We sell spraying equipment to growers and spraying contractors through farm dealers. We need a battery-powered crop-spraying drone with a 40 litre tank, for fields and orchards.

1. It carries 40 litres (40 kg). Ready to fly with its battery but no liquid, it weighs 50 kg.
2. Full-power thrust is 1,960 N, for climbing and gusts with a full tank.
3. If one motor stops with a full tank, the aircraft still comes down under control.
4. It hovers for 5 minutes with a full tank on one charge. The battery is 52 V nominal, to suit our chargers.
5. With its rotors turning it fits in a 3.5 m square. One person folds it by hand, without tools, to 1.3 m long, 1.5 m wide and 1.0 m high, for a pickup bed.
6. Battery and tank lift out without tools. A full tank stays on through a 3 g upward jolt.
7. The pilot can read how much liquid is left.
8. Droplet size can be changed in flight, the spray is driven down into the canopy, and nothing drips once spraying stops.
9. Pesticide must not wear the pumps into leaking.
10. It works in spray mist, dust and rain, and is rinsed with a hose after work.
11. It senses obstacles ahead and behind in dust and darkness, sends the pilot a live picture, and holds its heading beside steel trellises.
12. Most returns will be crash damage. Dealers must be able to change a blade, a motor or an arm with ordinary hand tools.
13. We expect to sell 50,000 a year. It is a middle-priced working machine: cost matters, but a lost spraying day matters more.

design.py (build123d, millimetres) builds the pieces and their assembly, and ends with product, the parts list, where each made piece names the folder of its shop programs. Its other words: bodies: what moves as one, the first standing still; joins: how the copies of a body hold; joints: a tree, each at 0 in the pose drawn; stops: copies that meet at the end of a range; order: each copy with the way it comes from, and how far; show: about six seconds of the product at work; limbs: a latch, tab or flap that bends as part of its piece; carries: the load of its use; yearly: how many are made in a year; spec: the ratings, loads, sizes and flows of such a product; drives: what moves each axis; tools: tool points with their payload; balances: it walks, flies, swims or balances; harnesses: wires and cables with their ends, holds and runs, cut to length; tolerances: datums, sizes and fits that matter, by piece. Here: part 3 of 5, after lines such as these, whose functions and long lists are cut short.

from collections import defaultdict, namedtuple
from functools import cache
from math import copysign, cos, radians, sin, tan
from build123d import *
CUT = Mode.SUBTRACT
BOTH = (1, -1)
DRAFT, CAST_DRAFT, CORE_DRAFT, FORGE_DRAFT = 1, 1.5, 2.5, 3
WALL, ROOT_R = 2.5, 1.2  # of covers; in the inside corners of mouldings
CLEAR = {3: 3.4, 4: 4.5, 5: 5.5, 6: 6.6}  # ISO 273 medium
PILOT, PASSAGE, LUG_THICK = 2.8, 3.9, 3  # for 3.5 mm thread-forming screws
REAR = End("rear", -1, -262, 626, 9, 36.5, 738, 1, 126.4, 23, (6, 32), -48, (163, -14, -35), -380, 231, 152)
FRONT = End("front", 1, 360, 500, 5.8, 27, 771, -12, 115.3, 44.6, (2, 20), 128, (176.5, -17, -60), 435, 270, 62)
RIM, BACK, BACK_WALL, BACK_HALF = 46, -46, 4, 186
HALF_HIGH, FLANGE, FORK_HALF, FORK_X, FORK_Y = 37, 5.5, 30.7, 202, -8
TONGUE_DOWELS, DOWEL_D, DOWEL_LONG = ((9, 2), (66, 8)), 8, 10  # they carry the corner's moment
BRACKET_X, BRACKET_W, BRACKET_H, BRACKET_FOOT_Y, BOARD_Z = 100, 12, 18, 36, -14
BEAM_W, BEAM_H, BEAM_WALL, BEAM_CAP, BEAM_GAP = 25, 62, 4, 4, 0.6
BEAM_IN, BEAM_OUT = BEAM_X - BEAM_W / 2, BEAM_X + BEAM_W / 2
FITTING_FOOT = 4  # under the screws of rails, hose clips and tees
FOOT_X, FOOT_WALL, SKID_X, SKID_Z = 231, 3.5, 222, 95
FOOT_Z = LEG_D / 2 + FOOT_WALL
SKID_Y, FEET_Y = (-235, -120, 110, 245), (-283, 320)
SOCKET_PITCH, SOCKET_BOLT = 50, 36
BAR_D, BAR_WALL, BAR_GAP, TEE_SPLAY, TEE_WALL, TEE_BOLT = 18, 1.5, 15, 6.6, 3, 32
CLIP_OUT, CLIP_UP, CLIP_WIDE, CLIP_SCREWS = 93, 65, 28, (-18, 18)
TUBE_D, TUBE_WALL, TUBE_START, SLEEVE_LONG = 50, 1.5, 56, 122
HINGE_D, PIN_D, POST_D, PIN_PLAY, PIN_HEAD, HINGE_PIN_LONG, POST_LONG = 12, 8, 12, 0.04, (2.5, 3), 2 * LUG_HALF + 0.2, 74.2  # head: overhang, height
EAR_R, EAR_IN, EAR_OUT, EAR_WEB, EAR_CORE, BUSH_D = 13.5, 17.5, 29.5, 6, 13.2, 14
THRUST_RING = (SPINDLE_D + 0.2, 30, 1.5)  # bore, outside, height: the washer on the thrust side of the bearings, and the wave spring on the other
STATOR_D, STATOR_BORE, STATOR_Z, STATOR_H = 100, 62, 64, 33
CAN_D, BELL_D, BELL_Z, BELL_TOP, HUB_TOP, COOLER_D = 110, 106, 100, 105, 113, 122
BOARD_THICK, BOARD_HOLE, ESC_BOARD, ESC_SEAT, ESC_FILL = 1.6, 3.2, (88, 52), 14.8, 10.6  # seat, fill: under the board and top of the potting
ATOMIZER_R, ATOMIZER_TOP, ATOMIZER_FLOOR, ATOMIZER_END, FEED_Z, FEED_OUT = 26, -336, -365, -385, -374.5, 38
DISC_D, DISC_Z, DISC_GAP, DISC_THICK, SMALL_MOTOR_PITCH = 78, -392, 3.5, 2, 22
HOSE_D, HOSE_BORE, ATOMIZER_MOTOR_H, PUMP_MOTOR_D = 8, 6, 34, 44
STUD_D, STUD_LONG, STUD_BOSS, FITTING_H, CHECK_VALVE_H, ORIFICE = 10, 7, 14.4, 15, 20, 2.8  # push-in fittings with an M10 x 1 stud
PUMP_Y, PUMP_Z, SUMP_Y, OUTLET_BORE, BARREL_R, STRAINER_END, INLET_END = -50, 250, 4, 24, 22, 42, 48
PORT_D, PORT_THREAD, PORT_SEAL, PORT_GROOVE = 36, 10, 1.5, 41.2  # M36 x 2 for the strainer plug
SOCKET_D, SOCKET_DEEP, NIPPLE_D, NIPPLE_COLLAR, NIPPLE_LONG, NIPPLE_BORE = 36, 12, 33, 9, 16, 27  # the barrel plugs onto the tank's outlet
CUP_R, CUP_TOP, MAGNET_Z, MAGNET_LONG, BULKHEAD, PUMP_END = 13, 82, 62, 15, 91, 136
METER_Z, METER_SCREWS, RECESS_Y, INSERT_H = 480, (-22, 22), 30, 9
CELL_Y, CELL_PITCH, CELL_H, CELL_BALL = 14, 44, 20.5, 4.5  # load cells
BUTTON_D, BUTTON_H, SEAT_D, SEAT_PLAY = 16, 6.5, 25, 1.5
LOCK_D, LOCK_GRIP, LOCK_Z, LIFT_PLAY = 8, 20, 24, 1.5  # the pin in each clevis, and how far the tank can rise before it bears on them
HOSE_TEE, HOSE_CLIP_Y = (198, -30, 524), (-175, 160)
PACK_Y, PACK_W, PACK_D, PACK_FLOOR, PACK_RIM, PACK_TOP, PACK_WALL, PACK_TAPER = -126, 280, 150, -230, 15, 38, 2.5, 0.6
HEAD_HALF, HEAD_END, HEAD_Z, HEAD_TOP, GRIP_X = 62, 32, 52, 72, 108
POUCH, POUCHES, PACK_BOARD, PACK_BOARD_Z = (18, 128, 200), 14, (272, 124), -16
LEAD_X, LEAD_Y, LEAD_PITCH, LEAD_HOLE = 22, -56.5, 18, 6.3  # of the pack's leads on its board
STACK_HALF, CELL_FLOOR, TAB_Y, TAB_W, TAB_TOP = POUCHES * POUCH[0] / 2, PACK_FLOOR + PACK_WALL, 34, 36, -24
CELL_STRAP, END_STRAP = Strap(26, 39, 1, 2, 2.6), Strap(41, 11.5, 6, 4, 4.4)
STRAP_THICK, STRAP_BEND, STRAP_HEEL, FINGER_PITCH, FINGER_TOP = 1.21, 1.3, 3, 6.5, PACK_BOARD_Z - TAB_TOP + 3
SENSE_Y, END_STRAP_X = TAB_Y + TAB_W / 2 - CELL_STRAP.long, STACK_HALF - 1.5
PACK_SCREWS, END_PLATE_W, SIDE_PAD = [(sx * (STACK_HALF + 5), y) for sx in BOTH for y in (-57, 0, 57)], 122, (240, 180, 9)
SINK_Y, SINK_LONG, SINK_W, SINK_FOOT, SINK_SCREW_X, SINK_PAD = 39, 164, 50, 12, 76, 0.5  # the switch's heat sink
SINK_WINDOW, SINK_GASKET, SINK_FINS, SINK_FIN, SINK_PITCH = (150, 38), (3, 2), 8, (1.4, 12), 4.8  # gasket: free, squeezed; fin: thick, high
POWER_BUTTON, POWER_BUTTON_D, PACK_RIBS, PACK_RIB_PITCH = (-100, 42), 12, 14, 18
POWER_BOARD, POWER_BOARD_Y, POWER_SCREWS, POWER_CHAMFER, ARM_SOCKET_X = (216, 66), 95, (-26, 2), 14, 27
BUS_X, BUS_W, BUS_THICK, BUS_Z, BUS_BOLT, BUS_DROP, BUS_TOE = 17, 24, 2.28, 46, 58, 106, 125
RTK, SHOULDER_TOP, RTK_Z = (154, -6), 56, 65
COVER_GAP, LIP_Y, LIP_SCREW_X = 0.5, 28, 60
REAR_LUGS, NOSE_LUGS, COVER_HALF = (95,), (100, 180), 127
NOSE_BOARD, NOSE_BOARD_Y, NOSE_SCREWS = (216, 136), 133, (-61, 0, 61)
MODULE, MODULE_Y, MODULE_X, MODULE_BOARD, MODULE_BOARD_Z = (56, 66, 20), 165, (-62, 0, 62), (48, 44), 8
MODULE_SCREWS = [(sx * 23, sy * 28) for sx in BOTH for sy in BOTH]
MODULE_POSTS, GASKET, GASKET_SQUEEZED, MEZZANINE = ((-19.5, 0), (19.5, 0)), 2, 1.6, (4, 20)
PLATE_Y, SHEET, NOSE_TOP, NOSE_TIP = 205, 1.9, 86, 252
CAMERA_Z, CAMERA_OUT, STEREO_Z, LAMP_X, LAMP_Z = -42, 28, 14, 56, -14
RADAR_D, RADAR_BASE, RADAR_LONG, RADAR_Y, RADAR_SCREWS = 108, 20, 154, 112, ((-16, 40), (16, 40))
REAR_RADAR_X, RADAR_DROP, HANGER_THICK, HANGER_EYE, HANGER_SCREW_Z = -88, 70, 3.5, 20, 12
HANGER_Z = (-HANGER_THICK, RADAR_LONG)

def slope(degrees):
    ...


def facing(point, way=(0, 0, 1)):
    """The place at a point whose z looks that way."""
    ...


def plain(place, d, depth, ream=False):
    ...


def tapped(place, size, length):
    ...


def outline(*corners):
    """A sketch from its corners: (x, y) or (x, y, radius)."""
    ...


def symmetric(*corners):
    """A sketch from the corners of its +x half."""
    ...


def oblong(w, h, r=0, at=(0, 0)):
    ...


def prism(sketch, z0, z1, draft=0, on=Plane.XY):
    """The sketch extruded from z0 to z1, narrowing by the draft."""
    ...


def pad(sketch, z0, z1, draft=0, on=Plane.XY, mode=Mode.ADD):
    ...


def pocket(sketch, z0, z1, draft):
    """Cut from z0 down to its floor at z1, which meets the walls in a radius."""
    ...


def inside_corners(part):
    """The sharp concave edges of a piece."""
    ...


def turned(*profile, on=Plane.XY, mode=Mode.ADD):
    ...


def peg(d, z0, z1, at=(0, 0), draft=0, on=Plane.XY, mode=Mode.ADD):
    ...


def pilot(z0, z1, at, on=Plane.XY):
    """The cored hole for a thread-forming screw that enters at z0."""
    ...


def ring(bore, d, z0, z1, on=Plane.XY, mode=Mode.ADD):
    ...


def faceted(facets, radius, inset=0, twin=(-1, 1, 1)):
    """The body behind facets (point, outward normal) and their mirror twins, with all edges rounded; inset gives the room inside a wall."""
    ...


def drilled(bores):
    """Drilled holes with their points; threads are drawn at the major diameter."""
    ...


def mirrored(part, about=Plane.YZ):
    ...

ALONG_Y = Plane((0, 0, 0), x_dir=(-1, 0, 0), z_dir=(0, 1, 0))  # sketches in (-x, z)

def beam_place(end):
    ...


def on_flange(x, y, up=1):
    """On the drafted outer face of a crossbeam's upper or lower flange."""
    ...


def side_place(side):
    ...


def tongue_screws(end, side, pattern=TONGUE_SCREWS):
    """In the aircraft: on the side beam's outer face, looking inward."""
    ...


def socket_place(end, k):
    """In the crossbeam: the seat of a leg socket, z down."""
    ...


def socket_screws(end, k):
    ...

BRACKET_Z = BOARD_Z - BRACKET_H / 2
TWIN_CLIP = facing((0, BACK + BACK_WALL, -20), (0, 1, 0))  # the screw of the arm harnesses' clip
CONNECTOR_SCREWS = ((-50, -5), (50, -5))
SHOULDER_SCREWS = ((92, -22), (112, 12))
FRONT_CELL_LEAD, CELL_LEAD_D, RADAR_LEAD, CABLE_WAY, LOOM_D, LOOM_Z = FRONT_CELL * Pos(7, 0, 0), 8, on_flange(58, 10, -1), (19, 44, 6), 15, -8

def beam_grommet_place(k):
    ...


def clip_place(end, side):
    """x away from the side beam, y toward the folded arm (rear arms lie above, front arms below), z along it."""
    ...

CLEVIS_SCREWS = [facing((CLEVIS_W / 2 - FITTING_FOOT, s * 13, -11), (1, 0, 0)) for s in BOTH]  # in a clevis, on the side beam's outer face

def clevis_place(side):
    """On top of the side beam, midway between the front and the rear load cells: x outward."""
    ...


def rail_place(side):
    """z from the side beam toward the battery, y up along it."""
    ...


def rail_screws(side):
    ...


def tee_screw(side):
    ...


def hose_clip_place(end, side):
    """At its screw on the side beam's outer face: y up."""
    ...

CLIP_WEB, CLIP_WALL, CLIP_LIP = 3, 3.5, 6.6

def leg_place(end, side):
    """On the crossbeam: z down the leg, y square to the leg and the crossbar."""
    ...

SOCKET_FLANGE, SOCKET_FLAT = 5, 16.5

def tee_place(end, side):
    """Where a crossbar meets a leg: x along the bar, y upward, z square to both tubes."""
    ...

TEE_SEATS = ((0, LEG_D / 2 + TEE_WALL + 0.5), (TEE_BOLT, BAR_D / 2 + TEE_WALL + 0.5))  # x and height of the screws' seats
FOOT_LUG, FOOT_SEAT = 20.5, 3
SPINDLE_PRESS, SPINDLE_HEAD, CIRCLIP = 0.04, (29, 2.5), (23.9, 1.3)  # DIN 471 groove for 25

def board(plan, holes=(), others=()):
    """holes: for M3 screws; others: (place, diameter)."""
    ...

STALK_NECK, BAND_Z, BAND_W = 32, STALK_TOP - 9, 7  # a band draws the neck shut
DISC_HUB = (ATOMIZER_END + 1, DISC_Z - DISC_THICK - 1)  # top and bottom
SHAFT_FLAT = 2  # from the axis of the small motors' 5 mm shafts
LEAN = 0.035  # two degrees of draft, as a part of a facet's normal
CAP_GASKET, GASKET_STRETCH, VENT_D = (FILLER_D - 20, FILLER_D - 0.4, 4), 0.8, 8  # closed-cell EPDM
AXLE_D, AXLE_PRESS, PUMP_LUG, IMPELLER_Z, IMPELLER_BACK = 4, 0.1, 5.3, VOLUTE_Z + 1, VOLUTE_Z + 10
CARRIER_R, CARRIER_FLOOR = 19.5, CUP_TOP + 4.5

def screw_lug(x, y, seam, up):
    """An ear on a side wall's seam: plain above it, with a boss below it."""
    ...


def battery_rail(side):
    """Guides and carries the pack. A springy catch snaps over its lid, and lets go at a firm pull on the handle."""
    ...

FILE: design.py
@cache
def make_left_battery_rail():
    return battery_rail(-1)


def strap_places():
    """In the battery board's frame: the straps between the cells, and the two at the pack's poles."""
    between = [Pos((n + 1 - POUCHES / 2) * POUCH[0], 0, 0) * Rot(0, 0, 180 * (n + 1)) * Pos(0, SENSE_Y, 0) for n in range(POUCHES - 1)]
    return {CELL_STRAP: between, END_STRAP: [Pos(s * END_STRAP_X, TAB_Y - 2, 0) * Rot(0, 0, s * 90) for s in (-1, 1)]}


def finger_places(strap):
    return [(k - (strap.fingers - 1) / 2) * FINGER_PITCH for k in range(strap.fingers)]


def tab_strap(strap):
    t, heel = STRAP_THICK, STRAP_HEEL
    with BuildPart() as copper:
        pad(oblong(strap.wide, strap.long - heel, at=(0, (strap.long + heel) / 2)), 0, t)
        for x in finger_places(strap):
            pad(outline((heel, 0), (-t / 2, 0, STRAP_BEND + t), (-t / 2, FINGER_TOP), (t / 2, FINGER_TOP), (t / 2, t, STRAP_BEND), (heel, t)),
                x - strap.finger / 2, x + strap.finger / 2, on=Plane.YZ)
    return copper.part


@cache
def make_cell_strap():
    return tab_strap(CELL_STRAP)


@cache
def make_end_strap():
    return tab_strap(END_STRAP)


END_PLATE_PILOTS = [(y, x - STACK_HALF) for x, y in PACK_SCREWS if x > 0]


@cache
def make_end_plate():
    """Wedged between the cells and the case's tapered wall; it carries the board. y up, z away from the cells."""
    high, rib = PACK_BOARD_Z - CELL_FLOOR, 1.5
    wall = Plane((0, PACK_RIM, PACK_W / 2 - PACK_WALL - STACK_HALF), z_dir=(0, slope(PACK_TAPER), -1))
    with BuildPart() as plate:
        pad(oblong(END_PLATE_W, high, 1, (0, CELL_FLOOR + high / 2)), 0, 12, DRAFT / 2)
        across, up = (END_PLATE_W - rib - 0.6) / 3, (high - rib - 0.6) / 4
        with Locations((0, CELL_FLOOR + high / 2)), GridLocations(across, up, 3, 4):
            pocket(oblong(across - rib, up - rib, 2), 12, 2, DRAFT)
        for at in END_PLATE_PILOTS:
            pad(oblong(7, 14, 1, (-at[0], PACK_BOARD_Z - 7.5)), 1, 8.2, DRAFT)
            pilot(PACK_BOARD_Z, PACK_BOARD_Z - 12.5, at, ALONG_Y)
        split(bisect_by=wall)
        heel = wall.origin.Z - (PACK_RIM - CELL_FLOOR) * slope(PACK_TAPER) - 0.8
        split(bisect_by=Plane((0, CELL_FLOOR, heel), z_dir=(0, 1, -1)))  # clears the radius at the case's floor
    return plate.part


@cache
def make_side_pad():
    with BuildPart() as foam:
        pad(oblong(*SIDE_PAD[:2], 5), 0, SIDE_PAD[2])
    return foam.part


SINK_Z = PACK_BOARD_Z + BOARD_THICK + SINK_PAD
SINK_DECK, FIN_LONG = PACK_TOP - PACK_WALL - SINK_GASKET[1] - SINK_Z, SINK_WINDOW[0] - 3
SINK_HOLES = [tapped(facing((s * SINK_SCREW_X, 0, 0), (0, 0, -1)), 3, 7) for s in BOTH]


def sink_section():
    """Corners (y, z): a foot on the board, a web, and a deck whose fins stand out through the lid."""
    half = [(SINK_FOOT / 2, 0), (SINK_FOOT / 2, 2), (3.5, 4), (2.2, 14), (2.2, SINK_DECK - 5), (5, SINK_DECK - 3), (SINK_W / 2, SINK_DECK - 2), (SINK_W / 2, SINK_DECK)]
    thick, high = SINK_FIN
    for k in range(SINK_FINS // 2, 0, -1):
        y = (k - 0.5) * SINK_PITCH
        half += [(y + thick / 2, SINK_DECK), (y + thick / 2, SINK_DECK + high), (y - thick / 2, SINK_DECK + high), (y - thick / 2, SINK_DECK)]
    return half + [(-y, z) for y, z in reversed(half)]


@cache
def make_heat_sink():
    with BuildPart() as sink:
        pad(outline(*sink_section()), -SINK_LONG / 2, SINK_LONG / 2, on=Plane.YZ)
        for s in BOTH:  # lands for the gasket
            pad(oblong(20, SINK_W, at=(s * (FIN_LONG / 2 + 10), 0)), SINK_DECK, SINK_DECK + SINK_FIN[1], mode=CUT)
        drilled(SINK_HOLES)
    return sink.part


@cache
def make_sink_gasket():
    with BuildPart() as gasket:
        pad(oblong(SINK_LONG, SINK_W, 2), 0, SINK_GASKET[0])
        pad(oblong(*SINK_WINDOW, 2), 0, SINK_GASKET[0], mode=CUT)
    return gasket.part


SINK_SCREWS = [(s * SINK_SCREW_X, SINK_Y) for s in BOTH]


@cache
def make_battery_board():
    leads = [((k * LEAD_X + s * LEAD_PITCH / 2, LEAD_Y), LEAD_HOLE) for k in BOTH for s in BOTH]
    fingers = [(tuple((p * Pos(x, 0, 0)).position)[:2], strap.hole) for strap, places in strap_places().items() for p in places for x in finger_places(strap)]
    return board(oblong(*PACK_BOARD), SINK_SCREWS, leads + fingers + [(at, PASSAGE) for at in PACK_SCREWS])


# ---------------------------------------------------------------- boards and their brackets
def board_screws(rows):
    return [(s * BRACKET_X, y) for s in BOTH for y in rows]


def socket_pegs(size):
    return [(s * ARM_SOCKET_X, 4.2 - size[1] / 2) for s in BOTH]


@cache
def make_power_board():
    x, y = POWER_BOARD[0] / 2, POWER_BOARD[1] / 2
    return board(symmetric((x, -y), (x, y - POWER_CHAMFER), (x - POWER_CHAMFER, y)), board_screws(POWER_SCREWS) + socket_pegs(POWER_BOARD))


MODULE_BOLTS = [(mx + x, MODULE_Y - NOSE_BOARD_Y + y) for mx in MODULE_X for x, y in MODULE_SCREWS]


@cache
def make_distribution_board():
    return board(oblong(*NOSE_BOARD), board_screws(NOSE_SCREWS) + MODULE_BOLTS + socket_pegs(NOSE_BOARD))


@cache
def make_module_board():
    return board(oblong(*MODULE_BOARD), MODULE_POSTS)


BRACKETS = {REAR: (POWER_BOARD_Y + POWER_SCREWS[-1] + 7, [POWER_BOARD_Y + y for y in POWER_SCREWS]), FRONT: (PLATE_Y, [NOSE_BOARD_Y + y for y in NOSE_SCREWS])}


def bracket_holes(end):
    tip, rows = BRACKETS[end]
    holes = [tapped(facing((0, BACK + BACK_WALL, 0), (0, -1, 0)), 6, 14)] + [tapped(Pos(0, y, BRACKET_H / 2), 3, 8) for y in rows]
    holes.append(tapped(Pos(0, 0, -BRACKET_Z) * on_flange(0, BRACKET_FOOT_Y, -1) * Pos(0, 0, -FLANGE), 5, 8))
    return holes + [tapped(facing((0, tip, 0), (0, 1, 0)), 4, 7.5)] * (end is FRONT)


def bracket_sole():
    """Corners (y, z) of the face that lies on the crossbeam's lower flange."""
    wall, under = BACK + BACK_WALL, -BRACKET_H / 2
    end = RIM + (FLANGE - HALF_HIGH - BRACKET_Z - under) / slope(DRAFT)
    return [(wall, under + 4.5), (wall + 2.5, under + (end - wall - 2.5) * slope(DRAFT)), (end, under)]


def bracket(end):
    """Screwed to the crossbeam's back and down on its flange, so that only what lies beyond the rim can swing."""
    with BuildPart() as bar:
        pad(oblong(BRACKET_W, BRACKET_H), BACK + BACK_WALL, BRACKETS[end][0], on=ALONG_Y)
        pad(outline(*bracket_sole(), (BACK + BACK_WALL, -BRACKET_H)), -BRACKET_W, BRACKET_W, on=Plane.YZ, mode=CUT)
        drilled(bracket_holes(end))
    return bar.part


@cache
def make_rear_bracket():
    return bracket(REAR)


@cache
def make_nose_bracket():
    return bracket(FRONT)


BUS_BEND, BUS_END = 3, 10


@cache
def make_bus_bar():
    foot, t = BOARD_Z + BOARD_THICK, BUS_THICK
    with BuildPart() as bar:
        pad(outline((BUS_BOLT - BUS_END, BUS_Z), (BUS_DROP, BUS_Z, BUS_BEND), (BUS_DROP, foot, BUS_BEND + t), (BUS_TOE, foot), (BUS_TOE, foot + t),
                    (BUS_DROP + t, foot + t, BUS_BEND), (BUS_DROP + t, BUS_Z + t, BUS_BEND + t), (BUS_BOLT - BUS_END, BUS_Z + t)), -BUS_W / 2, BUS_W / 2, on=Plane.YZ)
        peg(CLEAR[6], BUS_Z, BUS_Z + t, (0, BUS_BOLT), mode=CUT)
    return bar.part


MODULE_ROUND, GASKET_SIZE, GASKET_HOLE, GASKET_CORNER = 5, (MODULE[0] + 3, MODULE[1] + 3), 3.2, 8
MODULE_CEILING, MODULE_FIN_PITCH = MODULE[2] - 2, 7
MEMBRANE, MEMBRANE_HOLE, MEMBRANE_AT = (7.6, 0.3), 3, (MODULE_FIN_PITCH / 2, 0)  # the sealed case breathes, so that a barometer in it reads the air outside


def module_room(boss=6.5):
    x, y = MODULE[0] / 2 - 2, MODULE[1] / 2 - 2
    corner = [(x - boss, y, 1), (x - boss, y - boss, 3), (x, y - boss, 1)]
    half = corner + [(x, -y, r) for x, y, r in reversed(corner)]
    return half + [(-x, y, r) for x, y, r in reversed(half)]


MODULE_HOLES = [tapped(facing((x, y, 0), (0, 0, -1)), 3, 7) for x, y in MODULE_SCREWS] + [
    tapped(facing((x, y, MODULE_BOARD_Z + BOARD_THICK), (0, 0, -1)), 3, 5.5) for x, y in MODULE_POSTS]


@cache
def make_module_case(cast=False):
    w, h, high = MODULE
    with BuildPart() as case:
        pad(oblong(w, h, MODULE_ROUND), 0, high, CAST_DRAFT)
        pad(outline(*module_room()), 0, MODULE_CEILING, CORE_DRAFT, mode=CUT)
        peg(MEMBRANE_HOLE, MODULE_CEILING, high, MEMBRANE_AT, CORE_DRAFT, mode=CUT)
        for at in MODULE_POSTS:
            peg(6, MODULE_BOARD_Z + BOARD_THICK, high - 1, at, -CORE_DRAFT)
        with GridLocations(MODULE_FIN_PITCH, 0, 7, 1):
            pad(oblong(2, h - 12, 0.8), high, high + 4, CORE_DRAFT)
        if not cast:
            drilled(MODULE_HOLES)
    return case.part


@cache
def make_module_gasket():
    with BuildPart() as gasket:
        extrude(oblong(*GASKET_SIZE, MODULE_ROUND), GASKET)
        extrude(outline(*module_room(GASKET_CORNER)), GASKET, mode=CUT)
        for at in MODULE_SCREWS:
            peg(GASKET_HOLE, 0, GASKET, at, mode=CUT)
    return gasket.part


PLATE_PLACE = beam_place(FRONT) * Pos(0, PLATE_Y, 0) * ALONG_Y.location
PLATE_HALF = [(52, 29, 4), (BRACKET_X + 7, -14, 4), (BRACKET_X + 7, -31, 4), (22, -56, 4)]
UNIT_SCREWS = {"Stereo camera": [(-36, STEREO_Z), (36, STEREO_Z)], "Gimbal": [(-14, CAMERA_Z), (14, CAMERA_Z)],
               "Lamp": [(s * LAMP_X + x, LAMP_Z) for s in BOTH for x in (-11, 11)]}
LEAD_HOLES = [(0, STEREO_Z + 6), (0, CAMERA_Z), *((s * LAMP_X, LAMP_Z - 6) for s in BOTH)]
VIDEO, VIDEO_AT, VIDEO_PITCH = (32, 15, 32), (42, -37), 20  # the transmitter, behind the plate, which cools it
VIDEO_SCREWS = [(VIDEO_AT[0] + s * VIDEO_PITCH / 2, VIDEO_AT[1]) for s in BOTH]
PLATE_HOLES = [*(((s * BRACKET_X, BRACKET_Z), CLEAR[4]) for s in BOTH), *((at, 9) for at in LEAD_HOLES),
               *((at, CLEAR[3]) for spots in (*UNIT_SCREWS.values(), VIDEO_SCREWS) for at in spots)]


@cache
def make_camera_plate():
    with BuildPart() as plate:
        extrude(symmetric(*PLATE_HALF), SHEET)
        for at, d in PLATE_HOLES:
            peg(d, 0, SHEET, at, mode=CUT)
    return plate.part


# ---------------------------------------------------------------- covers, each in its crossbeam's frame
def walls(plan, up):
    """Facets through the seam at z = 0: (x, y, outward x, outward y, lean above, lean below)."""
    return [((x, y, 0), (nx, ny, above if up > 0 else -below)) for x, y, nx, ny, above, below in plan] + [((0, 0, -30 * up), (0, 0, -up))]


SEAM_Y, SEAM_LEAN, REAR_FLOOR, NOSE_FLOOR = RIM + COVER_GAP, 0.02, -68, -66
REAR_PLAN = [(COVER_HALF, 0, 1, 0, LEAN, LEAN), (0, 142, 0, 1, 0.24, 0.1), (COVER_HALF, 112, 1, 1, 0.22, 0.1), (0, SEAM_Y, 0, -1, SEAM_LEAN, SEAM_LEAN)]
REAR_TOP = [((0, 0, 91), (0, 0, 1)), ((124, 0, 70), (1, 0, 1.1)), ((0, 124, 76), (0, 0.45, 1))]
REAR_RECESS = [((66, 0, 82), (1, -0.02, -0.03)), ((0, 0, 81), (0, 0, -1)), ((0, 0, 130), (0, 0, 1)), ((0, 200, 0), (0, 1, 0)), ((0, 0, 0), (0, -1, 0))]
REAR_PANEL = [((64, 130, 15), (1, -0.6, -0.2)), ((0, 139, 12), (0, -1, -0.37)), ((0, 0, 130), (0, 0, 1)), ((0, 170, 0), (0, 1, 0)), ((0, 0, -10), (0, 0, -1))]
REAR_BOTTOM = [((0, 0, REAR_FLOOR), (0, 0, -1)), ((126, 0, -30), (1, 0, -0.75))]
REAR_FEET = 82
NOSE_PLAN = [(COVER_HALF, 0, 1, 0, LEAN, LEAN), (0, NOSE_TIP, 0, 1, 0.08, 0.1), (COVER_HALF, 205, 1, 1, 0.1, 0.1), (0, SEAM_Y, 0, -1, SEAM_LEAN, SEAM_LEAN)]
NOSE_ROOF = [((0, 0, NOSE_TOP), (0, 0, 1)), ((125, 0, 46), (0.7, 0, 1)), ((0, 249, 36), (0, 0.7, 1))]
NOSE_BOTTOM = [((0, 0, NOSE_FLOOR), (0, 0, -1)), ((126, 0, -42), (0.7, 0, -1))]
LIP_HALF, LUG_OUT, LIP_THICK = 70, COVER_HALF + 5, 3
Window = namedtuple("Window", "x half high y0 y1 flare", defaults=[1])  # open to the seam, toward which it widens by the flare
BEAM_WINDOW = Window(0, COVER_HALF - 10.4, HALF_HIGH - FLANGE + 0.5, RIM - 5, RIM + 8, 2.4)


def opening(window, up):
    return prism(Pos(-window.x, 0) * symmetric((window.half + window.flare, -up), (window.half, up * window.high, 3)), window.y0, window.y1, on=ALONG_Y)


def cover(plan, facets, up, lugs, hollows=(), windows=(), holes=()):
    """Half a cover. A lip is screwed to the crossbeam's flange; lugs on the seam join the two halves.
    holes: (x, y, d) through the roof."""
    facets = walls(plan, up) + facets
    seat = Plane(on_flange(0, 0, up))
    with BuildPart() as shell:
        add(faceted(facets, 7))
        for hollow in hollows:
            add(faceted(hollow, 5), mode=CUT)
        pad(oblong(2 * LIP_HALF, SEAM_Y + 2.5 - LIP_Y, 1, (0, (SEAM_Y + 2.5 + LIP_Y) / 2)), 0, LIP_THICK, 3, seat)
        for s in BOTH:
            peg(CLEAR[4], 0, LIP_THICK, (s * LIP_SCREW_X, LIP_Y + 8), -3, seat, CUT)
            for y in lugs:
                screw_lug(s * LUG_OUT, y, 0, up)
        room = faceted(facets, 7, WALL)
        for hollow in hollows:
            room -= faceted(hollow, 5, -WALL)
        add(room, mode=CUT)
        for window in (BEAM_WINDOW, *windows):
            add(opening(window, up), mode=CUT)
        for x, y, d in holes:
            peg(d, NOSE_TOP - WALL, NOSE_TOP, (x, y), mode=CUT)
        split(bisect_by=Plane.XY, keep=Keep.TOP if up > 0 else Keep.BOTTOM)
    return shell.part


AERIAL, AERIAL_PLACES = (70, 10, 0.8), [Plane((s * COVER_HALF, 140, 0), (0, s, 0), (-s, 0, LEAN)).location * Pos(0, 7, WALL) for s in BOTH]
DRAIN_D, DRAIN_X, REAR_DRAIN, NOSE_DRAIN = 5, 40, 118, 62  # at the lowest edge of each cover
CONNECTOR_WINDOW = Window(0, 34, 56, LIP_Y - 2, RIM + 8, 4)
STEREO_WINDOW = Window(0, 59, STEREO_Z + 13, 235, 260)
NOSE_WINDOWS = [Window(0, 25, 80, PLATE_Y + 4, 260)] + [Window(s * LAMP_X, 17, 11 - LAMP_Z, 235, 260) for s in BOTH]
RADAR_HOLES = [(0, RADAR_Y, 58)] + [(x, RADAR_Y + s * y, CLEAR[4]) for x, y in RADAR_SCREWS for s in BOTH]


@cache
def make_upper_rear_cover():
    return cover(REAR_PLAN, REAR_TOP, 1, REAR_LUGS, hollows=(REAR_RECESS, REAR_PANEL), windows=[CONNECTOR_WINDOW])


@cache
def make_lower_rear_cover():
    with BuildPart() as shell:
        add(cover(REAR_PLAN, REAR_BOTTOM, -1, REAR_LUGS))
        for s in BOTH:  # two drains, and two bumpers on the lower edge
            peg(DRAIN_D, REAR_FLOOR, REAR_FLOOR + WALL, (s * DRAIN_X, REAR_DRAIN), mode=CUT)
            bumper = [((s * REAR_FEET + k * 12, 0, -60), (k, 0, -0.06)) for k in BOTH] + [((0, 137.4, -50), (0, 1, -0.02)), ((0, 112, -68), (0, -1, -0.3)), ((0, 0, -73), (0, 0, -1)), ((0, 0, -25), (0, 0, 1))]
            add(faceted(bumper, 3.5, 0, (1, 1, 1)) - faceted(walls(REAR_PLAN, -1) + REAR_BOTTOM, 7, WALL / 2))
            add(faceted(bumper, 3.5, WALL, (1, 1, 1)), mode=CUT)
    return shell.part


@cache
def make_upper_nose_cover():
    return cover(NOSE_PLAN, NOSE_ROOF, 1, NOSE_LUGS, windows=[STEREO_WINDOW], holes=RADAR_HOLES)


@cache
def make_lower_nose_cover():
    with BuildPart() as shell:
        add(cover(NOSE_PLAN, NOSE_BOTTOM, -1, NOSE_LUGS, windows=NOSE_WINDOWS))
        for s in BOTH:
            peg(DRAIN_D, NOSE_FLOOR, NOSE_FLOOR + WALL, (s * DRAIN_X, NOSE_DRAIN), mode=CUT)
    return shell.part


SHOULDER_H, RTK_H = SHOULDER_TOP - HALF_HIGH, RTK_Z - HALF_HIGH
SHOULDER = [((72, 0, 0), (-1, 0, LEAN)), ((186, 0, 0), (1, 0, 0.25)), ((0, BACK + 1, 0), (0, -1, 0.1)), ((0, RIM, 0), (0, 1, LEAN)),
            ((186, 5, 0), (0.8, 0.55, 0.06)), ((0, 0, SHOULDER_H), (0, 0, 1)), ((0, 0, -20), (0, 0, -1))]


@cache
def make_left_shoulder():
    """Lies on the rear crossbeam and carries a satellite antenna."""
    with BuildPart() as cap:
        add(faceted(SHOULDER, 5, 0, (1, 1, 1)))
        peg(52, SHOULDER_H - 3, RTK_H, RTK, 20)
        add(faceted(SHOULDER, 5, 2, (1, 1, 1)), mode=CUT)
        peg(47.5, SHOULDER_H - 3, RTK_H - 2, RTK, 20, mode=CUT)
        peg(12.5, RTK_H - 2, RTK_H, RTK, mode=CUT)
        for at in SHOULDER_SCREWS:
            peg(12.4, 0, SHOULDER_H - 1, at, -DRAFT)
        fillet(inside_corners(cap.part), ROOT_R)
        for at in SHOULDER_SCREWS:
            peg(8.4, WALL, SHOULDER_H, at, -DRAFT, mode=CUT)
            peg(CLEAR[4], 0, WALL, at, mode=CUT)
        split(bisect_by=Plane.XY)
    return cap.part


@cache
def make_right_shoulder():
    return mirrored(make_left_shoulder())


RADOME_LAP = 8


def radome(bosses):
    r = RADAR_D / 2
    with BuildPart() as dome:
        turned((r - 2.2, RADAR_BASE), (r, RADAR_BASE), (r - 2, RADAR_LONG, 6), (0, RADAR_LONG), (0, RADAR_LONG - 2.2), (r - 4.2, RADAR_LONG - 2.2, 3.8))
        for at in bosses:
            peg(7, RADAR_LONG - 12, RADAR_LONG - 1, at, -DRAFT)
            peg(PILOT, RADAR_LONG - 10.2, RADAR_LONG, at, mode=CUT)
    return dome.part


@cache
def make_front_radome():
    return radome(())


@cache
def make_rear_radome():
    return radome(RADAR_SCREWS)


HANGER_BOLT = facing((0, RADAR_DROP + BAR_D / 2 + 3.4, HANGER_SCREW_Z), (0, 1, 0))
HANGER_HOLES = [plain(HANGER_BOLT, PASSAGE, 6)]


@cache
def make_radar_hanger(cast=False):
    with BuildPart() as hanger:
        pad(symmetric((10, RADAR_DROP), (26, 42, 6), (22, 32, 5)), 0, HANGER_THICK, DRAFT)
        peg(BAR_D + 7.2, 0, HANGER_EYE, (0, RADAR_DROP), DRAFT)
        peg(BAR_D + 0.1, 0, HANGER_EYE, (0, RADAR_DROP), -DRAFT / 2, mode=CUT)
        for at in RADAR_SCREWS:
            peg(CLEAR[4], 0, HANGER_THICK, at, mode=CUT)
        if not cast:
            drilled(HANGER_HOLES)
    return hanger.part


# ---------------------------------------------------------------- bought parts
HEADS = {"ISO4762": {3: (5.5, 3, 2.5), 4: (7, 4, 3), 5: (8.5, 5, 4), 6: (10, 6, 5)},  # head diameter, height, key
         "ISO7380": {3: (5.7, 1.65, 2), 4: (7.6, 2.2, 2.5), 5: (9.5, 2.75, 3), 6: (10.5, 3.3, 4), 8: (14, 4.4, 5)}, "TAPPING": {3.5: (6.6, 2.9, 2.5)}}


@cache
def make_screw(standard, d, length):
    head, high, key = HEADS[standard][d]
    crown = [(head / 2, high - 0.4), (head / 2 - 0.4, high)] if standard == "ISO4762" else [(head / 2, high * 0.3), (head * 0.4, high * 0.75), (head * 0.25, high)]
    tip = [(0.4, -length), (d / 2, 2.8 - length)] if standard == "TAPPING" else [(d / 2 - 0.4, -length), (d / 2, 0.4 - length)]
    with BuildPart() as screw:
        turned((0, -length), *tip, (d / 2, 0), (head / 2, 0), *crown, (0, high))
        with BuildSketch(Plane.XY.offset(high)):
            RegularPolygon(key / 2, 6, major_radius=False)
        extrude(amount=-high * 0.55, mode=CUT)
    return screw.part


@cache
def make_nut(d, flats, high, collar=0):
    with BuildPart() as nut:
        with BuildSketch():
            RegularPolygon(flats / 2, 6, major_radius=False)
        extrude(amount=high)
        if collar:
            peg(flats - 0.5, high, high + collar, draft=15)
        peg(d, 0, high + collar, mode=CUT)
    return nut.part


@cache
def make_ring(bore, d, high):
    with BuildPart() as part:
        ring(bore, d, 0, high)
    return part.part


@cache
def make_o_ring(bore, cord):
    with BuildPart() as part:
        Torus((bore + cord) / 2, cord / 2)
    return part.part


@cache
def make_stalk_band():
    with BuildPart() as band:
        for thick, mode in ((0.6, Mode.ADD), (0, CUT)):
            peg(STALK_NECK + 2 * thick, 0, BAND_W, mode=mode)
            pad(oblong(5 + 2 * thick, 3 + 2 * thick, at=(STALK_NECK / 2, 0)), 0, BAND_W, mode=mode)  # the pinched ear
    return band.part


@cache
def make_circlip():
    with BuildPart() as clip:  # DIN 471, 25 x 1.2, without its lugs
        ring(CIRCLIP[0], 29, 0, 1.2)
        pad(oblong(8, 3, at=(14, 0)), 0, 2, mode=CUT)
    return clip.part


@cache
def make_hinge_bush():
    with BuildPart() as bush:
        bore, r, long = HINGE_D / 2 + 0.02, BUSH_D / 2 + 0.02, EAR_OUT - EAR_IN
        turned((bore, 1), (10, 1), (10, 0), (r, 0), (r, -long), (bore, -long))  # ISO 3547
    return bush.part


@cache
def make_stator():
    with BuildPart() as stator:
        ring(STATOR_BORE, STATOR_D, 0, STATOR_H)
        with PolarLocations(0, 36):
            pad(oblong(6, 2, at=(STATOR_D / 2, 0)), 0, STATOR_H, mode=CUT)
        turned((35, 0), (37.5, -4), (44, -4), (46.5, 0), (46.5, STATOR_H), (44, STATOR_H + 4), (37.5, STATOR_H + 4), (35, STATOR_H))
    return stator.part


@cache
def make_magnet_ring():
    r, gap = CAN_D / 2, STATOR_D / 2 + 0.6
    with BuildPart() as can:
        turned((gap, STATOR_Z), (r, STATOR_Z), (r, BELL_Z - 5, 8), (COOLER_D / 2 - 1, BELL_TOP - 1.5), (COOLER_D / 2 - 1, BELL_TOP), (BELL_D / 2, BELL_TOP), (BELL_D / 2, BELL_Z), (gap, BELL_Z))
    return can.part


@cache
def make_small_motor(d, long):
    """A sealed brushless motor; its face is at z = 0 and its shaft points to -z."""
    with BuildPart() as case:
        turned((4.1, 0), (d / 2, 0), (d / 2, long - 2.5), (d / 2 - 2.5, long), (0, long), (0, 20.2), (4.1, 20.2))
        for s in BOTH:
            peg(3, 0, 6, (0, s * SMALL_MOTOR_PITCH / 2), mode=CUT)
    return case.part


@cache
def make_atomizer_shaft():
    with BuildPart() as shaft:
        peg(8, DISC_HUB[0] - ATOMIZER_FLOOR, 20)
        peg(5, DISC_HUB[1] - ATOMIZER_FLOOR - 8, 0)
        pad(oblong(2, 6, at=(SHAFT_FLAT + 1, 0)), DISC_HUB[1] - ATOMIZER_FLOOR - 8, DISC_HUB[0] - ATOMIZER_FLOOR, mode=CUT)
    return shaft.part


@cache
def make_pump_shaft():
    with BuildPart() as shaft:
        peg(5, CARRIER_FLOOR - BULKHEAD - 2.5, 0)
        pad(oblong(2, 6, at=(SHAFT_FLAT + 1, 0)), -10, 0, mode=CUT)
        peg(8, -0.5, 20)
    return shaft.part


@cache
def make_pump_axle():
    with BuildPart() as axle:  # its knurled end is pressed in hot; the knurl is drawn plain
        peg(AXLE_D, IMPELLER_Z + 7, CUP_TOP + 2)
        peg(7, IMPELLER_Z + 6.8, IMPELLER_Z + 8.8)
    return axle.part


@cache
def make_air_valve():
    r = VENT_D / 2
    with BuildPart() as valve:
        turned((2.5, 4.5), (r + 2, 4.5), (r + 2, 3), (r, 3), (r, 0), (r + 0.7, 0), (r - 0.4, -3), (1, -11), (0, -11), (0, -9.5), (2.5, -3))
    return valve.part


@cache
def make_vent_membrane():
    with BuildPart() as membrane:
        peg(MEMBRANE[0], 0, -MEMBRANE[1])
    return membrane.part


@cache
def make_strainer():
    long = STRAINER_END + INLET_END - PORT_THREAD - NIPPLE_LONG
    with BuildPart() as sieve:  # its mesh is drawn as slots
        turned((12, 0), (16.4, 0), (16.4, 3), (13.5, 3), (13.5, long - 3), (16.4, long - 3), (16.4, long), (12, long))
        with PolarLocations(0, 12):
            pad(oblong(6, 4, at=(13, 0)), 5, long - 5, mode=CUT)
    return sieve.part


@cache
def make_push_in(high, bore):
    """A fitting for the hose, sealed by a ring under its hexagon."""
    with BuildPart() as fitting:
        with BuildSketch():
            RegularPolygon(STUD_BOSS / 2, 6, major_radius=False)
        extrude(amount=high - 7)
        turned((0, -STUD_LONG), (STUD_D / 2, -STUD_LONG), (STUD_D / 2, 0), (6.8, 0), (6.8, high - 2.5), (5.2, high - 2.5), (5.2, high - 1.2), (6.8, high - 1.2), (6.8, high), (0, high))
        peg(bore, -STUD_LONG, 0, mode=CUT)
        peg(HOSE_BORE, 0, high, mode=CUT)
    return fitting.part


@cache
def make_pin(d, long):
    with BuildPart() as pin:
        peg(d, 0, long)
        chamfer(pin.edges().filter_by(GeomType.CIRCLE), 0.4)
    return pin.part


@cache
def make_wave_spring():
    bore, d, high = THRUST_RING
    with BuildPart() as spring:  # its waves are drawn as steps, pressed to the fitted height
        ring(bore, d, 0, high)
        for start, z0, z1 in ((0, 0.4, high), (60, 0, high - 0.4)):
            with PolarLocations(0, 3, start):
                pad(outline((0, 0), (d, -d * slope(28)), (d, d * slope(28))), z0, z1, mode=CUT)
    return spring.part


@cache
def make_strainer_plug():
    with BuildPart() as plug:
        peg(PORT_D, -PORT_THREAD, PORT_SEAL)
        turned((0, PORT_SEAL), (PORT_GROOVE / 2, PORT_SEAL), (PORT_GROOVE / 2, 0), (24, 0), (24, 6, 1.5), (0, 6))
        with PolarLocations(0, 6):
            pad(oblong(18, 2.2, 0.9, (13, 0)), 6, 12, DRAFT)
    return plug.part


METER_BACK, METER_PORT, METER_INLET = RECESS_Y - INSERT_H, 44, (12, -4, METER_Z - 62)


@cache
def make_flow_meter():
    with BuildPart() as meter:
        pad(oblong(62, 36, 5, (0, METER_BACK - 18)), METER_Z - 48, HOSE_TEE[2] + 30)
        pad(oblong(56, 34, 6, (0, HOSE_TEE[1] + 9)), HOSE_TEE[2] - 10, HOSE_TEE[2] + 12)
        peg(STUD_BOSS, -METER_PORT, METER_PORT, HOSE_TEE[1:], on=Plane.YZ)
        for s in BOTH:
            x, y, z = s * METER_INLET[0], *METER_INLET[1:]
            peg(STUD_BOSS, z, METER_Z, (x, y))
            peg(HOSE_BORE, z, HOSE_TEE[2] + 3.5, (x, y), mode=CUT)
            peg(HOSE_BORE - 0.4, HOSE_TEE[1] - 3.5, y, (-x, HOSE_TEE[2]), on=ALONG_Y, mode=CUT)
            peg(HOSE_BORE - 0.8, x, s * METER_PORT, HOSE_TEE[1:], on=Plane.YZ, mode=CUT)
        for x in METER_SCREWS:
            peg(8, -20, METER_BACK - 5, (x, METER_Z), on=ALONG_Y, mode=CUT)
            peg(CLEAR[4], 0, METER_BACK, (x, METER_Z), on=ALONG_Y, mode=CUT)
    return meter.part


TEE_ARM = 20

@cache
def make_hose_tee():
    out = HOSE_TEE[0] - BEAM_OUT
    with BuildPart() as tee:
        peg(15, -TEE_ARM, TEE_ARM, on=ALONG_Y)
        peg(13, -TEE_ARM, 0, on=Plane.YZ)
        pad(outline((-2, 0), (2, 0), (2, 14), (FITTING_FOOT - out, 29), (FITTING_FOOT - out, 45), (-out, 45), (-out, 27), (-2, 12)), -7, 7, on=Plane.XZ)
        peg(CLEAR[4], -out, FITTING_FOOT - out, (0, 38), on=Plane.YZ, mode=CUT)
        peg(HOSE_BORE + 0.5, -TEE_ARM, TEE_ARM, on=ALONG_Y, mode=CUT)
        peg(HOSE_BORE, -TEE_ARM, 0, on=Plane.YZ, mode=CUT)
    return tee.part


HOSE_EYE = (0, -13, 7)


@cache
def make_hose_clip():
    with BuildPart() as clip:
        pad(oblong(12, 19, 2, (0, -3.5)), 0, FITTING_FOOT)
        peg(2 * HOSE_EYE[2] - 0.4, -6, 6, HOSE_EYE[1:], on=Plane.YZ)
        peg(HOSE_D, -6, 6, HOSE_EYE[1:], on=Plane.YZ, mode=CUT)
        peg(CLEAR[4], 0, FITTING_FOOT, mode=CUT)
    return clip.part


@cache
def make_load_cell():
    with BuildPart() as cell:
        pad(oblong(22, CELL_PITCH + 11, 4), 0, 4)
        pad(oblong(22, 33, 3), 4, 17.5)
        with Locations((0, 0, CELL_H)):
            Sphere(CELL_BALL)
        for s in BOTH:
            peg(CLEAR[4], 0, 4, (0, s * CELL_PITCH / 2), mode=CUT)
    return cell.part


@cache
def make_load_button():
    with BuildPart() as button:
        peg(BUTTON_D, 0, BUTTON_H)
        Sphere(CELL_BALL + 0.02, mode=CUT)
    return button.part


@cache
def make_lock_pin():
    """Two balls stand out behind the far cheek until the button in its knob is pressed."""
    r, tip = LOCK_D / 2 - 0.03, -LOCK_GRIP - 8
    with BuildPart() as pin:
        turned((0, tip), (r - 1, tip), (r, tip + 1), (r, 0), (6, 0), (6, 14, 3), (11, 17, 1), (11, 21, 1), (4, 21), (4, 25, 1), (0, 25))
        with Locations(*[(s * (r - 0.8), 0, -LOCK_GRIP - 1.3) for s in BOTH]):
            Sphere(1.5)
    return pin.part


@cache
def make_pouch_cell():
    thick, wide, high = POUCH
    with BuildPart() as cell:
        pad(oblong(thick, wide, 3), 0, high)
        for s in BOTH:
            pad(oblong(1, TAB_W, at=(0, s * TAB_Y)), high, TAB_TOP - CELL_FLOOR)
            pad(oblong(8, TAB_W, at=(0, s * TAB_Y)), TAB_TOP - CELL_FLOOR - 1, TAB_TOP - CELL_FLOOR)
    return cell.part


@cache
def make_sink_pad():
    with BuildPart() as sheet:
        pad(oblong(SINK_LONG, SINK_FOOT + 1), 0, SINK_PAD)
        for s in BOTH:
            peg(BOARD_HOLE, 0, SINK_PAD, (s * SINK_SCREW_X, 0), mode=CUT)
    return sheet.part


@cache
def make_power_button():
    r = POWER_BUTTON_D / 2
    with BuildPart() as button:
        turned((0, -18), (r - 1, -18), (r - 1, -11), (r, -11), (r, 0), (r + 2, 0), (r + 1.2, 2), (r - 1, 2), (r - 1, 1.2), (0, 1.2))
    return button.part


BLADES_Y, PLUG_DEEP, CONTACTS, CONTACT, CONTACT_PITCH, GUIDE_X, GUIDE_D = -4, 56, 8, (3, 30), 8, 37, 5


@cache
def make_battery_socket():
    with BuildPart() as socket:
        pad(oblong(116, 40, 5, (0, BLADES_Y)), 0, 3, on=Plane(on_flange(0, 0)))
        pad(oblong(84, PLUG_DEEP, 4, (0, BLADES_Y)), 30, HEAD_Z - 0.5)
        pad(oblong(62, 50, 2, (0, BUS_BOLT - 15)), 30, BUS_Z)
        split(bisect_by=Plane(on_flange(0, 0)))
        with GridLocations(CONTACT_PITCH, 0, CONTACTS, 1):
            pad(oblong(*CONTACT, at=(0, BLADES_Y)), HEAD_Z - 1, HEAD_Z + 11)
        for s in BOTH:  # guide pins centre the floating contact block before the blades meet
            turned((0, HEAD_Z - 1), (GUIDE_D / 2, HEAD_Z - 1), (GUIDE_D / 2, HEAD_Z + 12), (0.5, HEAD_Z + 15.5), (0, HEAD_Z + 15.5), on=Pos(s * GUIDE_X, BLADES_Y, 0))
        for at in CONNECTOR_SCREWS:
            peg(CLEAR[4], 0, 3, at, on=Plane(on_flange(0, 0)), mode=CUT)
        for s in BOTH:
            peg(6, BUS_Z - 8, BUS_Z, (s * BUS_X, BUS_BOLT), mode=CUT)
    return socket.part


@cache
def make_battery_plug():
    with BuildPart() as plug:
        pad(oblong(84, PLUG_DEEP, 4, (0, BLADES_Y)), HEAD_Z, HEAD_TOP - PACK_WALL)
        pad(oblong(2 * HEAD_HALF - 6, 82, 4, (0, HEAD_END - 44.5)), HEAD_Z, HEAD_Z + 2)
        with GridLocations(CONTACT_PITCH, 0, CONTACTS, 1):
            pad(oblong(CONTACT[0], CONTACT[1] + 1, at=(0, BLADES_Y)), HEAD_Z, HEAD_Z + 13, mode=CUT)
        for s in BOTH:
            peg(GUIDE_D + 0.3, HEAD_Z, HEAD_Z + 16.5, (s * GUIDE_X, BLADES_Y), mode=CUT)
    return plug.part


@cache
def make_radar_drive():
    with BuildPart() as base:
        turned((0, -20), (27, -20, 4), (28, 0), (RADAR_D / 2, 0, 2), (RADAR_D / 2, RADAR_BASE), (RADAR_D / 2 - 2.35, RADAR_BASE), (RADAR_D / 2 - 2.35, RADAR_BASE + RADOME_LAP),
               (22, RADAR_BASE + RADOME_LAP), (22, 40), (5.1, 40), (5.1, 19.8), (0, 19.8))
        for x, y in RADAR_SCREWS:
            for s in BOTH:
                peg(4, 0, 8, (x, s * y), mode=CUT)
    return base.part


@cache
def make_radar_antenna():
    with BuildPart() as antenna:
        peg(10, 20, 42)
        peg(44, 40.5, 44)
        pad(oblong(12, 40), 44, 130)
        for s in BOTH:
            pad(oblong(3, 88, at=(s * 7.5, 0)), 44, RADAR_LONG - 15)
    return antenna.part


@cache
def make_satellite_antenna():
    with BuildPart() as antenna:
        turned((0, -10), (6, -10), (6, 0), (18.5, 0), (16.5, 28, 4), (0, 28))
    return antenna.part


def nose_unit(w, h, deep, pitch, lenses):
    with BuildPart() as unit:
        pad(oblong(w, h, 5), 0, deep)
        for s in BOTH:
            peg(3, 0, 6, (s * pitch / 2, 0), mode=CUT)
        for x in lenses:
            peg(h - 7, deep, deep - 2, (x, 0), 30, mode=CUT)
    return unit.part


@cache
def make_stereo_camera():
    return nose_unit(114, 24, 43, 72, (-42, 42))


@cache
def make_lamp():
    return nose_unit(32, 20, 43, 22, (-7.5, 7.5))


@cache
def make_video_link():
    return nose_unit(*VIDEO, VIDEO_PITCH, ())


@cache
def make_gimbal():
    with BuildPart() as fork:
        add(nose_unit(44, 24, 6.5, 28, ()))
        for s in BOTH:
            pad(outline((-7, 6), (7, 6), (11, CAMERA_OUT + 10, 8), (-11, CAMERA_OUT + 10, 8)), s * 16.2, s * 22, on=Plane.YZ)
        peg(6.1, -20, 20, (0, CAMERA_OUT), on=Plane.YZ, mode=CUT)
    return fork.part


@cache
def make_pilot_camera():
    with BuildPart() as camera:
        turned((0, -19.8), (3, -19.8), (3, -16), (15, -16, 4), (15, 16, 4), (3, 16), (3, 19.8), (0, 19.8), on=Plane.YZ)
        peg(20, 0, 20)
        peg(15, 20, 18, draft=30, mode=CUT)
    return camera.part


@cache
def make_block(w, h, high):
    with BuildPart() as block:
        pad(oblong(w, h), 0, high)
    return block.part


# Grommets and bushes of rubber are oversize as sold; they are drawn as they sit
BUNDLE_D, BUNDLE_Y, BUNDLE_Z, GROMMET_LONG, GROMMET_Z = 14.5, -28, (19, 3), 12, (-8, 12)


@cache
def make_twin_clip():
    wall = BACK + BACK_WALL
    with BuildPart() as clip:
        pad(outline((wall, -26), (wall + 3, -26), (wall + 3, -13), (BUNDLE_Y + 10, -13, 8), (BUNDLE_Y + 10, 29, 8), (wall + 2, 29), (wall, 27)), -6, 6, on=Plane.YZ)
        for z in BUNDLE_Z:
            peg(BUNDLE_D, -6, 6, (BUNDLE_Y, z), on=Plane.YZ, mode=CUT)
        peg(CLEAR[4], 0, 3, on=Plane(TWIN_CLIP), mode=CUT)
    return clip.part


@cache
def make_beam_grommet():
    with BuildPart() as grommet:
        pad(oblong(*CABLE_WAY), BACK_WALL, 0, CORE_DRAFT)
        peg(LOOM_D, 0, BACK_WALL, (0, LOOM_Z), mode=CUT)
    return grommet.part


@cache
def make_lead_bush():
    with BuildPart() as bush:
        ring(CELL_LEAD_D - 2, CELL_LEAD_D, -FLANGE, 0)
    return bush.part


@cache
def make_tube_grommet():
    with BuildPart() as grommet:
        peg(TUBE_D - 2 * TUBE_WALL, -GROMMET_LONG, 0, on=Plane.YZ)
        for d, z in zip((BUNDLE_D, HOSE_D), GROMMET_Z):
            peg(d, -GROMMET_LONG, 0, (0, z), on=Plane.YZ, mode=CUT)
    return grommet.part


# ---------------------------------------------------------------- how it goes together
PLACES, BODIES = defaultdict(list), defaultdict(list, frame=[])
ORDER, JOINS, JOINTS, DRIVES, STOPS, LIMBS = [], [], [], [], [], []
UP, DOWN, RIGHT, LEFT, OUT, IN = (0, 0, 1), (0, 0, -1), (1, 0, 0), (-1, 0, 0), (0, 1, 0), (0, -1, 0)
OVER = Rot(180, 0, 0)
SIDE = {1: "right", -1: "left"}
LEVEL = {1: "upper", -1: "lower"}
ARMS = [(end, side) for end in (REAR, FRONT) for side in BOTH]
STANCE = {"rear right upper": (47, -15), "rear right lower": (7, 9), "rear left upper": (108, 5), "rear left lower": (152, 21),
          "front right upper": (43, 5), "front right lower": (-14, 6), "front left upper": (130, -2), "front left lower": (17, -9)}
STOWED, SENSE = {}, {}


def arm_name(end, side):
    return f"{end.name} {SIDE[side]}"


def spot(place, point=(0, 0, 0)):
    return [round(v, 3) for v in (place * Pos(*point)).position]


def way(place, vector=UP):
    return [round(v, 6) for v in ((place * Pos(*vector)).position - place.position).normalized()]


def copy_of(piece, place, body="frame"):
    PLACES[piece].append(place)
    BODIES[body].append(f"{piece}-{len(PLACES[piece])}")
    return BODIES[body][-1]


def put(steps, names, place, toward, travel):
    steps.append({"put": names, "from": way(place, toward), "travel": travel} if steps else {"put": names})


def fit(steps, piece, place, toward=UP, travel=40, body="frame"):
    """One copy, which comes from a way that is given in its own frame."""
    name = copy_of(piece, place, body)
    put(steps, [name], place, toward, travel)
    return name


def fasten(steps, piece, places, body="frame"):
    """Screws or nuts; those that come the same way go in one step."""
    ways = defaultdict(list)
    for place in places:
        ways[tuple(round(v, 3) for v in way(place))].append((copy_of(piece, place, body), place))
    for some in ways.values():
        put(steps, [name for name, _ in some], some[0][1], UP, float(piece.rpartition("x")[2]) + 45 if "screw" in piece.lower() else 15)


def bring(steps, name, group, place, toward, travel):
    """A group that was built aside."""
    ORDER.append({"group": name, "steps": group})
    put(steps, [f"@{name}"], place, toward, travel)


def onward(steps, place, toward, travel):
    """The way of the last step goes on round a corner."""
    step = steps[-1]
    step["path"] = [[round(v * far, 3) for v in leg] for leg, far in ((step.pop("from"), step.pop("travel")), (way(place, toward), travel))]


def hinge(name, on, place, axis=UP, **more):
    JOINTS.append({"name": name, "type": "hinge", "on": on, "moves": name, "at": spot(place), "axis": way(place, axis), **more})


def motor_unit(steps, fixed, moving, place, on, name, rating, toward=UP, travel=60):
    """A bought motor: its fixed and its turning part, their joint and its drive."""
    pair = [copy_of(fixed, place, on), copy_of(moving, place, name)]
    put(steps, pair, place, toward, travel)
    hinge(name, on, place)
    DRIVES.append({"joint": name, "by": pair, **dict(zip(("rated", "peak", "speed"), rating))})
    return pair


def build_frame():
    fit(ORDER, "Rear crossbeam", beam_place(REAR))
    for side in BOTH:
        fit(ORDER, f"{SIDE[side].title()} side beam", side_place(side), OUT, 70)
    fit(ORDER, "Front crossbeam", beam_place(FRONT), OUT, 70)
    for end, side in ARMS:
        fasten(ORDER, "Button screw M6x10", [p * Pos(0, 0, BEAM_WALL) for p in tongue_screws(end, side)])
        onward(ORDER, beam_place(end), UP, 250)
    for end, side in ARMS:
        for p in tongue_screws(end, side, TONGUE_DOWELS):
            dowel = fit(ORDER, "Dowel", p * Pos(0, 0, BEAM_WALL) * OVER)
            JOINS.extend([dowel, piece, "press"] for piece in (f"{end.name.title()} crossbeam-1", f"{SIDE[side].title()} side beam-1"))
    for side in BOTH:
        leg = []
        hoop = fit(leg, f"{SIDE[side].title()} leg hoop", Location())
        seats = [(end, beam_place(end) * socket_place(end, side * end.way)) for end in (REAR, FRONT)]
        for end, seat in seats:
            put(leg, [copy_of(f"{arm_name(end, side).capitalize()} socket", seat)], leg_place(end, side), DOWN, 60)
            fasten(leg, "Screw M4x40", [leg_place(end, side) * facing((0, SOCKET_FLAT, SOCKET_BOLT), OUT)])
            fasten(leg, "Nut M4", [leg_place(end, side) * facing((0, -SOCKET_FLAT, SOCKET_BOLT), IN)])
        for y in FEET_Y:
            foot = Pos(side * FOOT_X, y, FOOT_Z)
            JOINS.extend([fit(leg, piece, place), hoop, "clamp"] for piece, place in (("Foot shoe", foot * OVER), ("Foot cap", foot)))
            fasten(leg, "Tapping screw 3.5x13", [foot * Pos(s * FOOT_LUG, 0, FOOT_SEAT) for s in BOTH])
        bring(ORDER, f"{SIDE[side]} leg", leg, Location(), DOWN, 60)
        fasten(ORDER, "Screw M5x10", [seat * p * Pos(0, 0, SOCKET_FLANGE) for end, seat in seats for p in socket_screws(end, side * end.way)])
    for end in (REAR, FRONT):
        tees = [tee_place(end, side) for side in BOTH]
        middle = tees[1] * Pos(tees[0].position.X, 0, 0)
        fit(ORDER, "Tee half", tees[0])
        fit(ORDER, "Tee back", tees[1], DOWN)
        if end is REAR:
            bring(ORDER, "rear crossbar", rear_radar(middle), middle, UP, 40)
        else:
            fit(ORDER, "Front crossbar", middle)
        fit(ORDER, "Tee back", tees[0], DOWN)
        fit(ORDER, "Tee half", tees[1])
        for (x, high), screw in zip(TEE_SEATS, ("Screw M4x40", "Screw M4x30")):
            fasten(ORDER, screw, [tee * Pos(x, 0, high) for tee in tees])
            fasten(ORDER, "Nut M4", [tee * Pos(x, 0, -high) * OVER for tee in tees])
    for end, side in ARMS:
        fit(ORDER, "Stow clip", clip_place(end, side), RIGHT)
        fasten(ORDER, "Button screw M4x8", [clip_place(end, side) * facing((CLIP_WALL - 0.1, 0, z), RIGHT) for z in CLIP_SCREWS])
        fit(ORDER, "Hose clip", hose_clip_place(end, side))
        fasten(ORDER, "Button screw M4x8", [hose_clip_place(end, side) * Pos(0, 0, FITTING_FOOT)])
    for side in BOTH:
        fit(ORDER, f"{SIDE[side].title()} battery rail", rail_place(side))
        fit(ORDER, "Hose tee", Pos(side * HOSE_TEE[0], *HOSE_TEE[1:]) * Rot(0, 0, 90 - 90 * side), RIGHT)
        fasten(ORDER, "Button screw M4x8", [p * Pos(0, 0, FITTING_FOOT) for p in (*rail_screws(side), tee_screw(side))])
        fit(ORDER, "Tank clevis", clevis_place(side))
        fasten(ORDER, "Button screw M4x8", [clevis_place(side) * p * Pos(0, 0, FITTING_FOOT) for p in CLEVIS_SCREWS])
    for end, side in ARMS:
        JOINS.append([fit(ORDER, "Beam grommet", beam_place(end) * beam_grommet_place(side * end.way), UP, 100), f"{end.name.title()} crossbeam-1", "press"])
    JOINS.append([fit(ORDER, "Lead bush", beam_place(FRONT) * FRONT_CELL_LEAD), "Front crossbeam-1", "press"])
    for end, piece in ((REAR, "Rear bracket"), (FRONT, "Nose bracket")):
        beam = beam_place(end)
        for s in BOTH:
            fit(ORDER, piece, beam * Pos(s * BRACKET_X, 0, BRACKET_Z), OUT, 100)
        fasten(ORDER, "Button screw M6x16", [beam * facing((s * BRACKET_X, BACK, BRACKET_Z), IN) for s in BOTH])
        fasten(ORDER, "Screw M5x12", [beam * on_flange(s * BRACKET_X, BRACKET_FOOT_Y, -1) for s in BOTH])
        fit(ORDER, "Twin cable clip", beam, OUT, 100)
        fasten(ORDER, "Button screw M4x8", [beam * TWIN_CLIP * Pos(0, 0, 3)])


def radar(name, place):
    steps = []
    drive, _ = motor_unit(steps, "Radar drive", "Radar antenna", place, "frame", f"{name} radar", (0.03, 0.08, 5400))
    JOINS.append([fit(steps, f"{name.title()} radome", place, UP, 140), drive, "glue"])
    return steps


def rear_radar(bar):
    place = bar * Pos(REAR_RADAR_X, -RADAR_DROP, 0) * Rot(0, 90, 0)
    steps = radar("rear", place)
    for z, toward in zip(HANGER_Z, (DOWN, UP)):
        fit(steps, "Radar hanger", place * Pos(0, 0, z), toward)
    fasten(steps, "Button screw M4x8", [place * Pos(*at, -HANGER_THICK) * OVER for at in RADAR_SCREWS])
    fasten(steps, "Tapping screw 3.5x13", [place * Pos(*at, RADAR_LONG + HANGER_THICK) for at in RADAR_SCREWS])
    fit(steps, "Rear crossbar", bar, RIGHT, 300)
    fasten(steps, "Tapping screw 3.5x13", [place * Pos(0, 0, z) * HANGER_BOLT for z in HANGER_Z])
    return steps
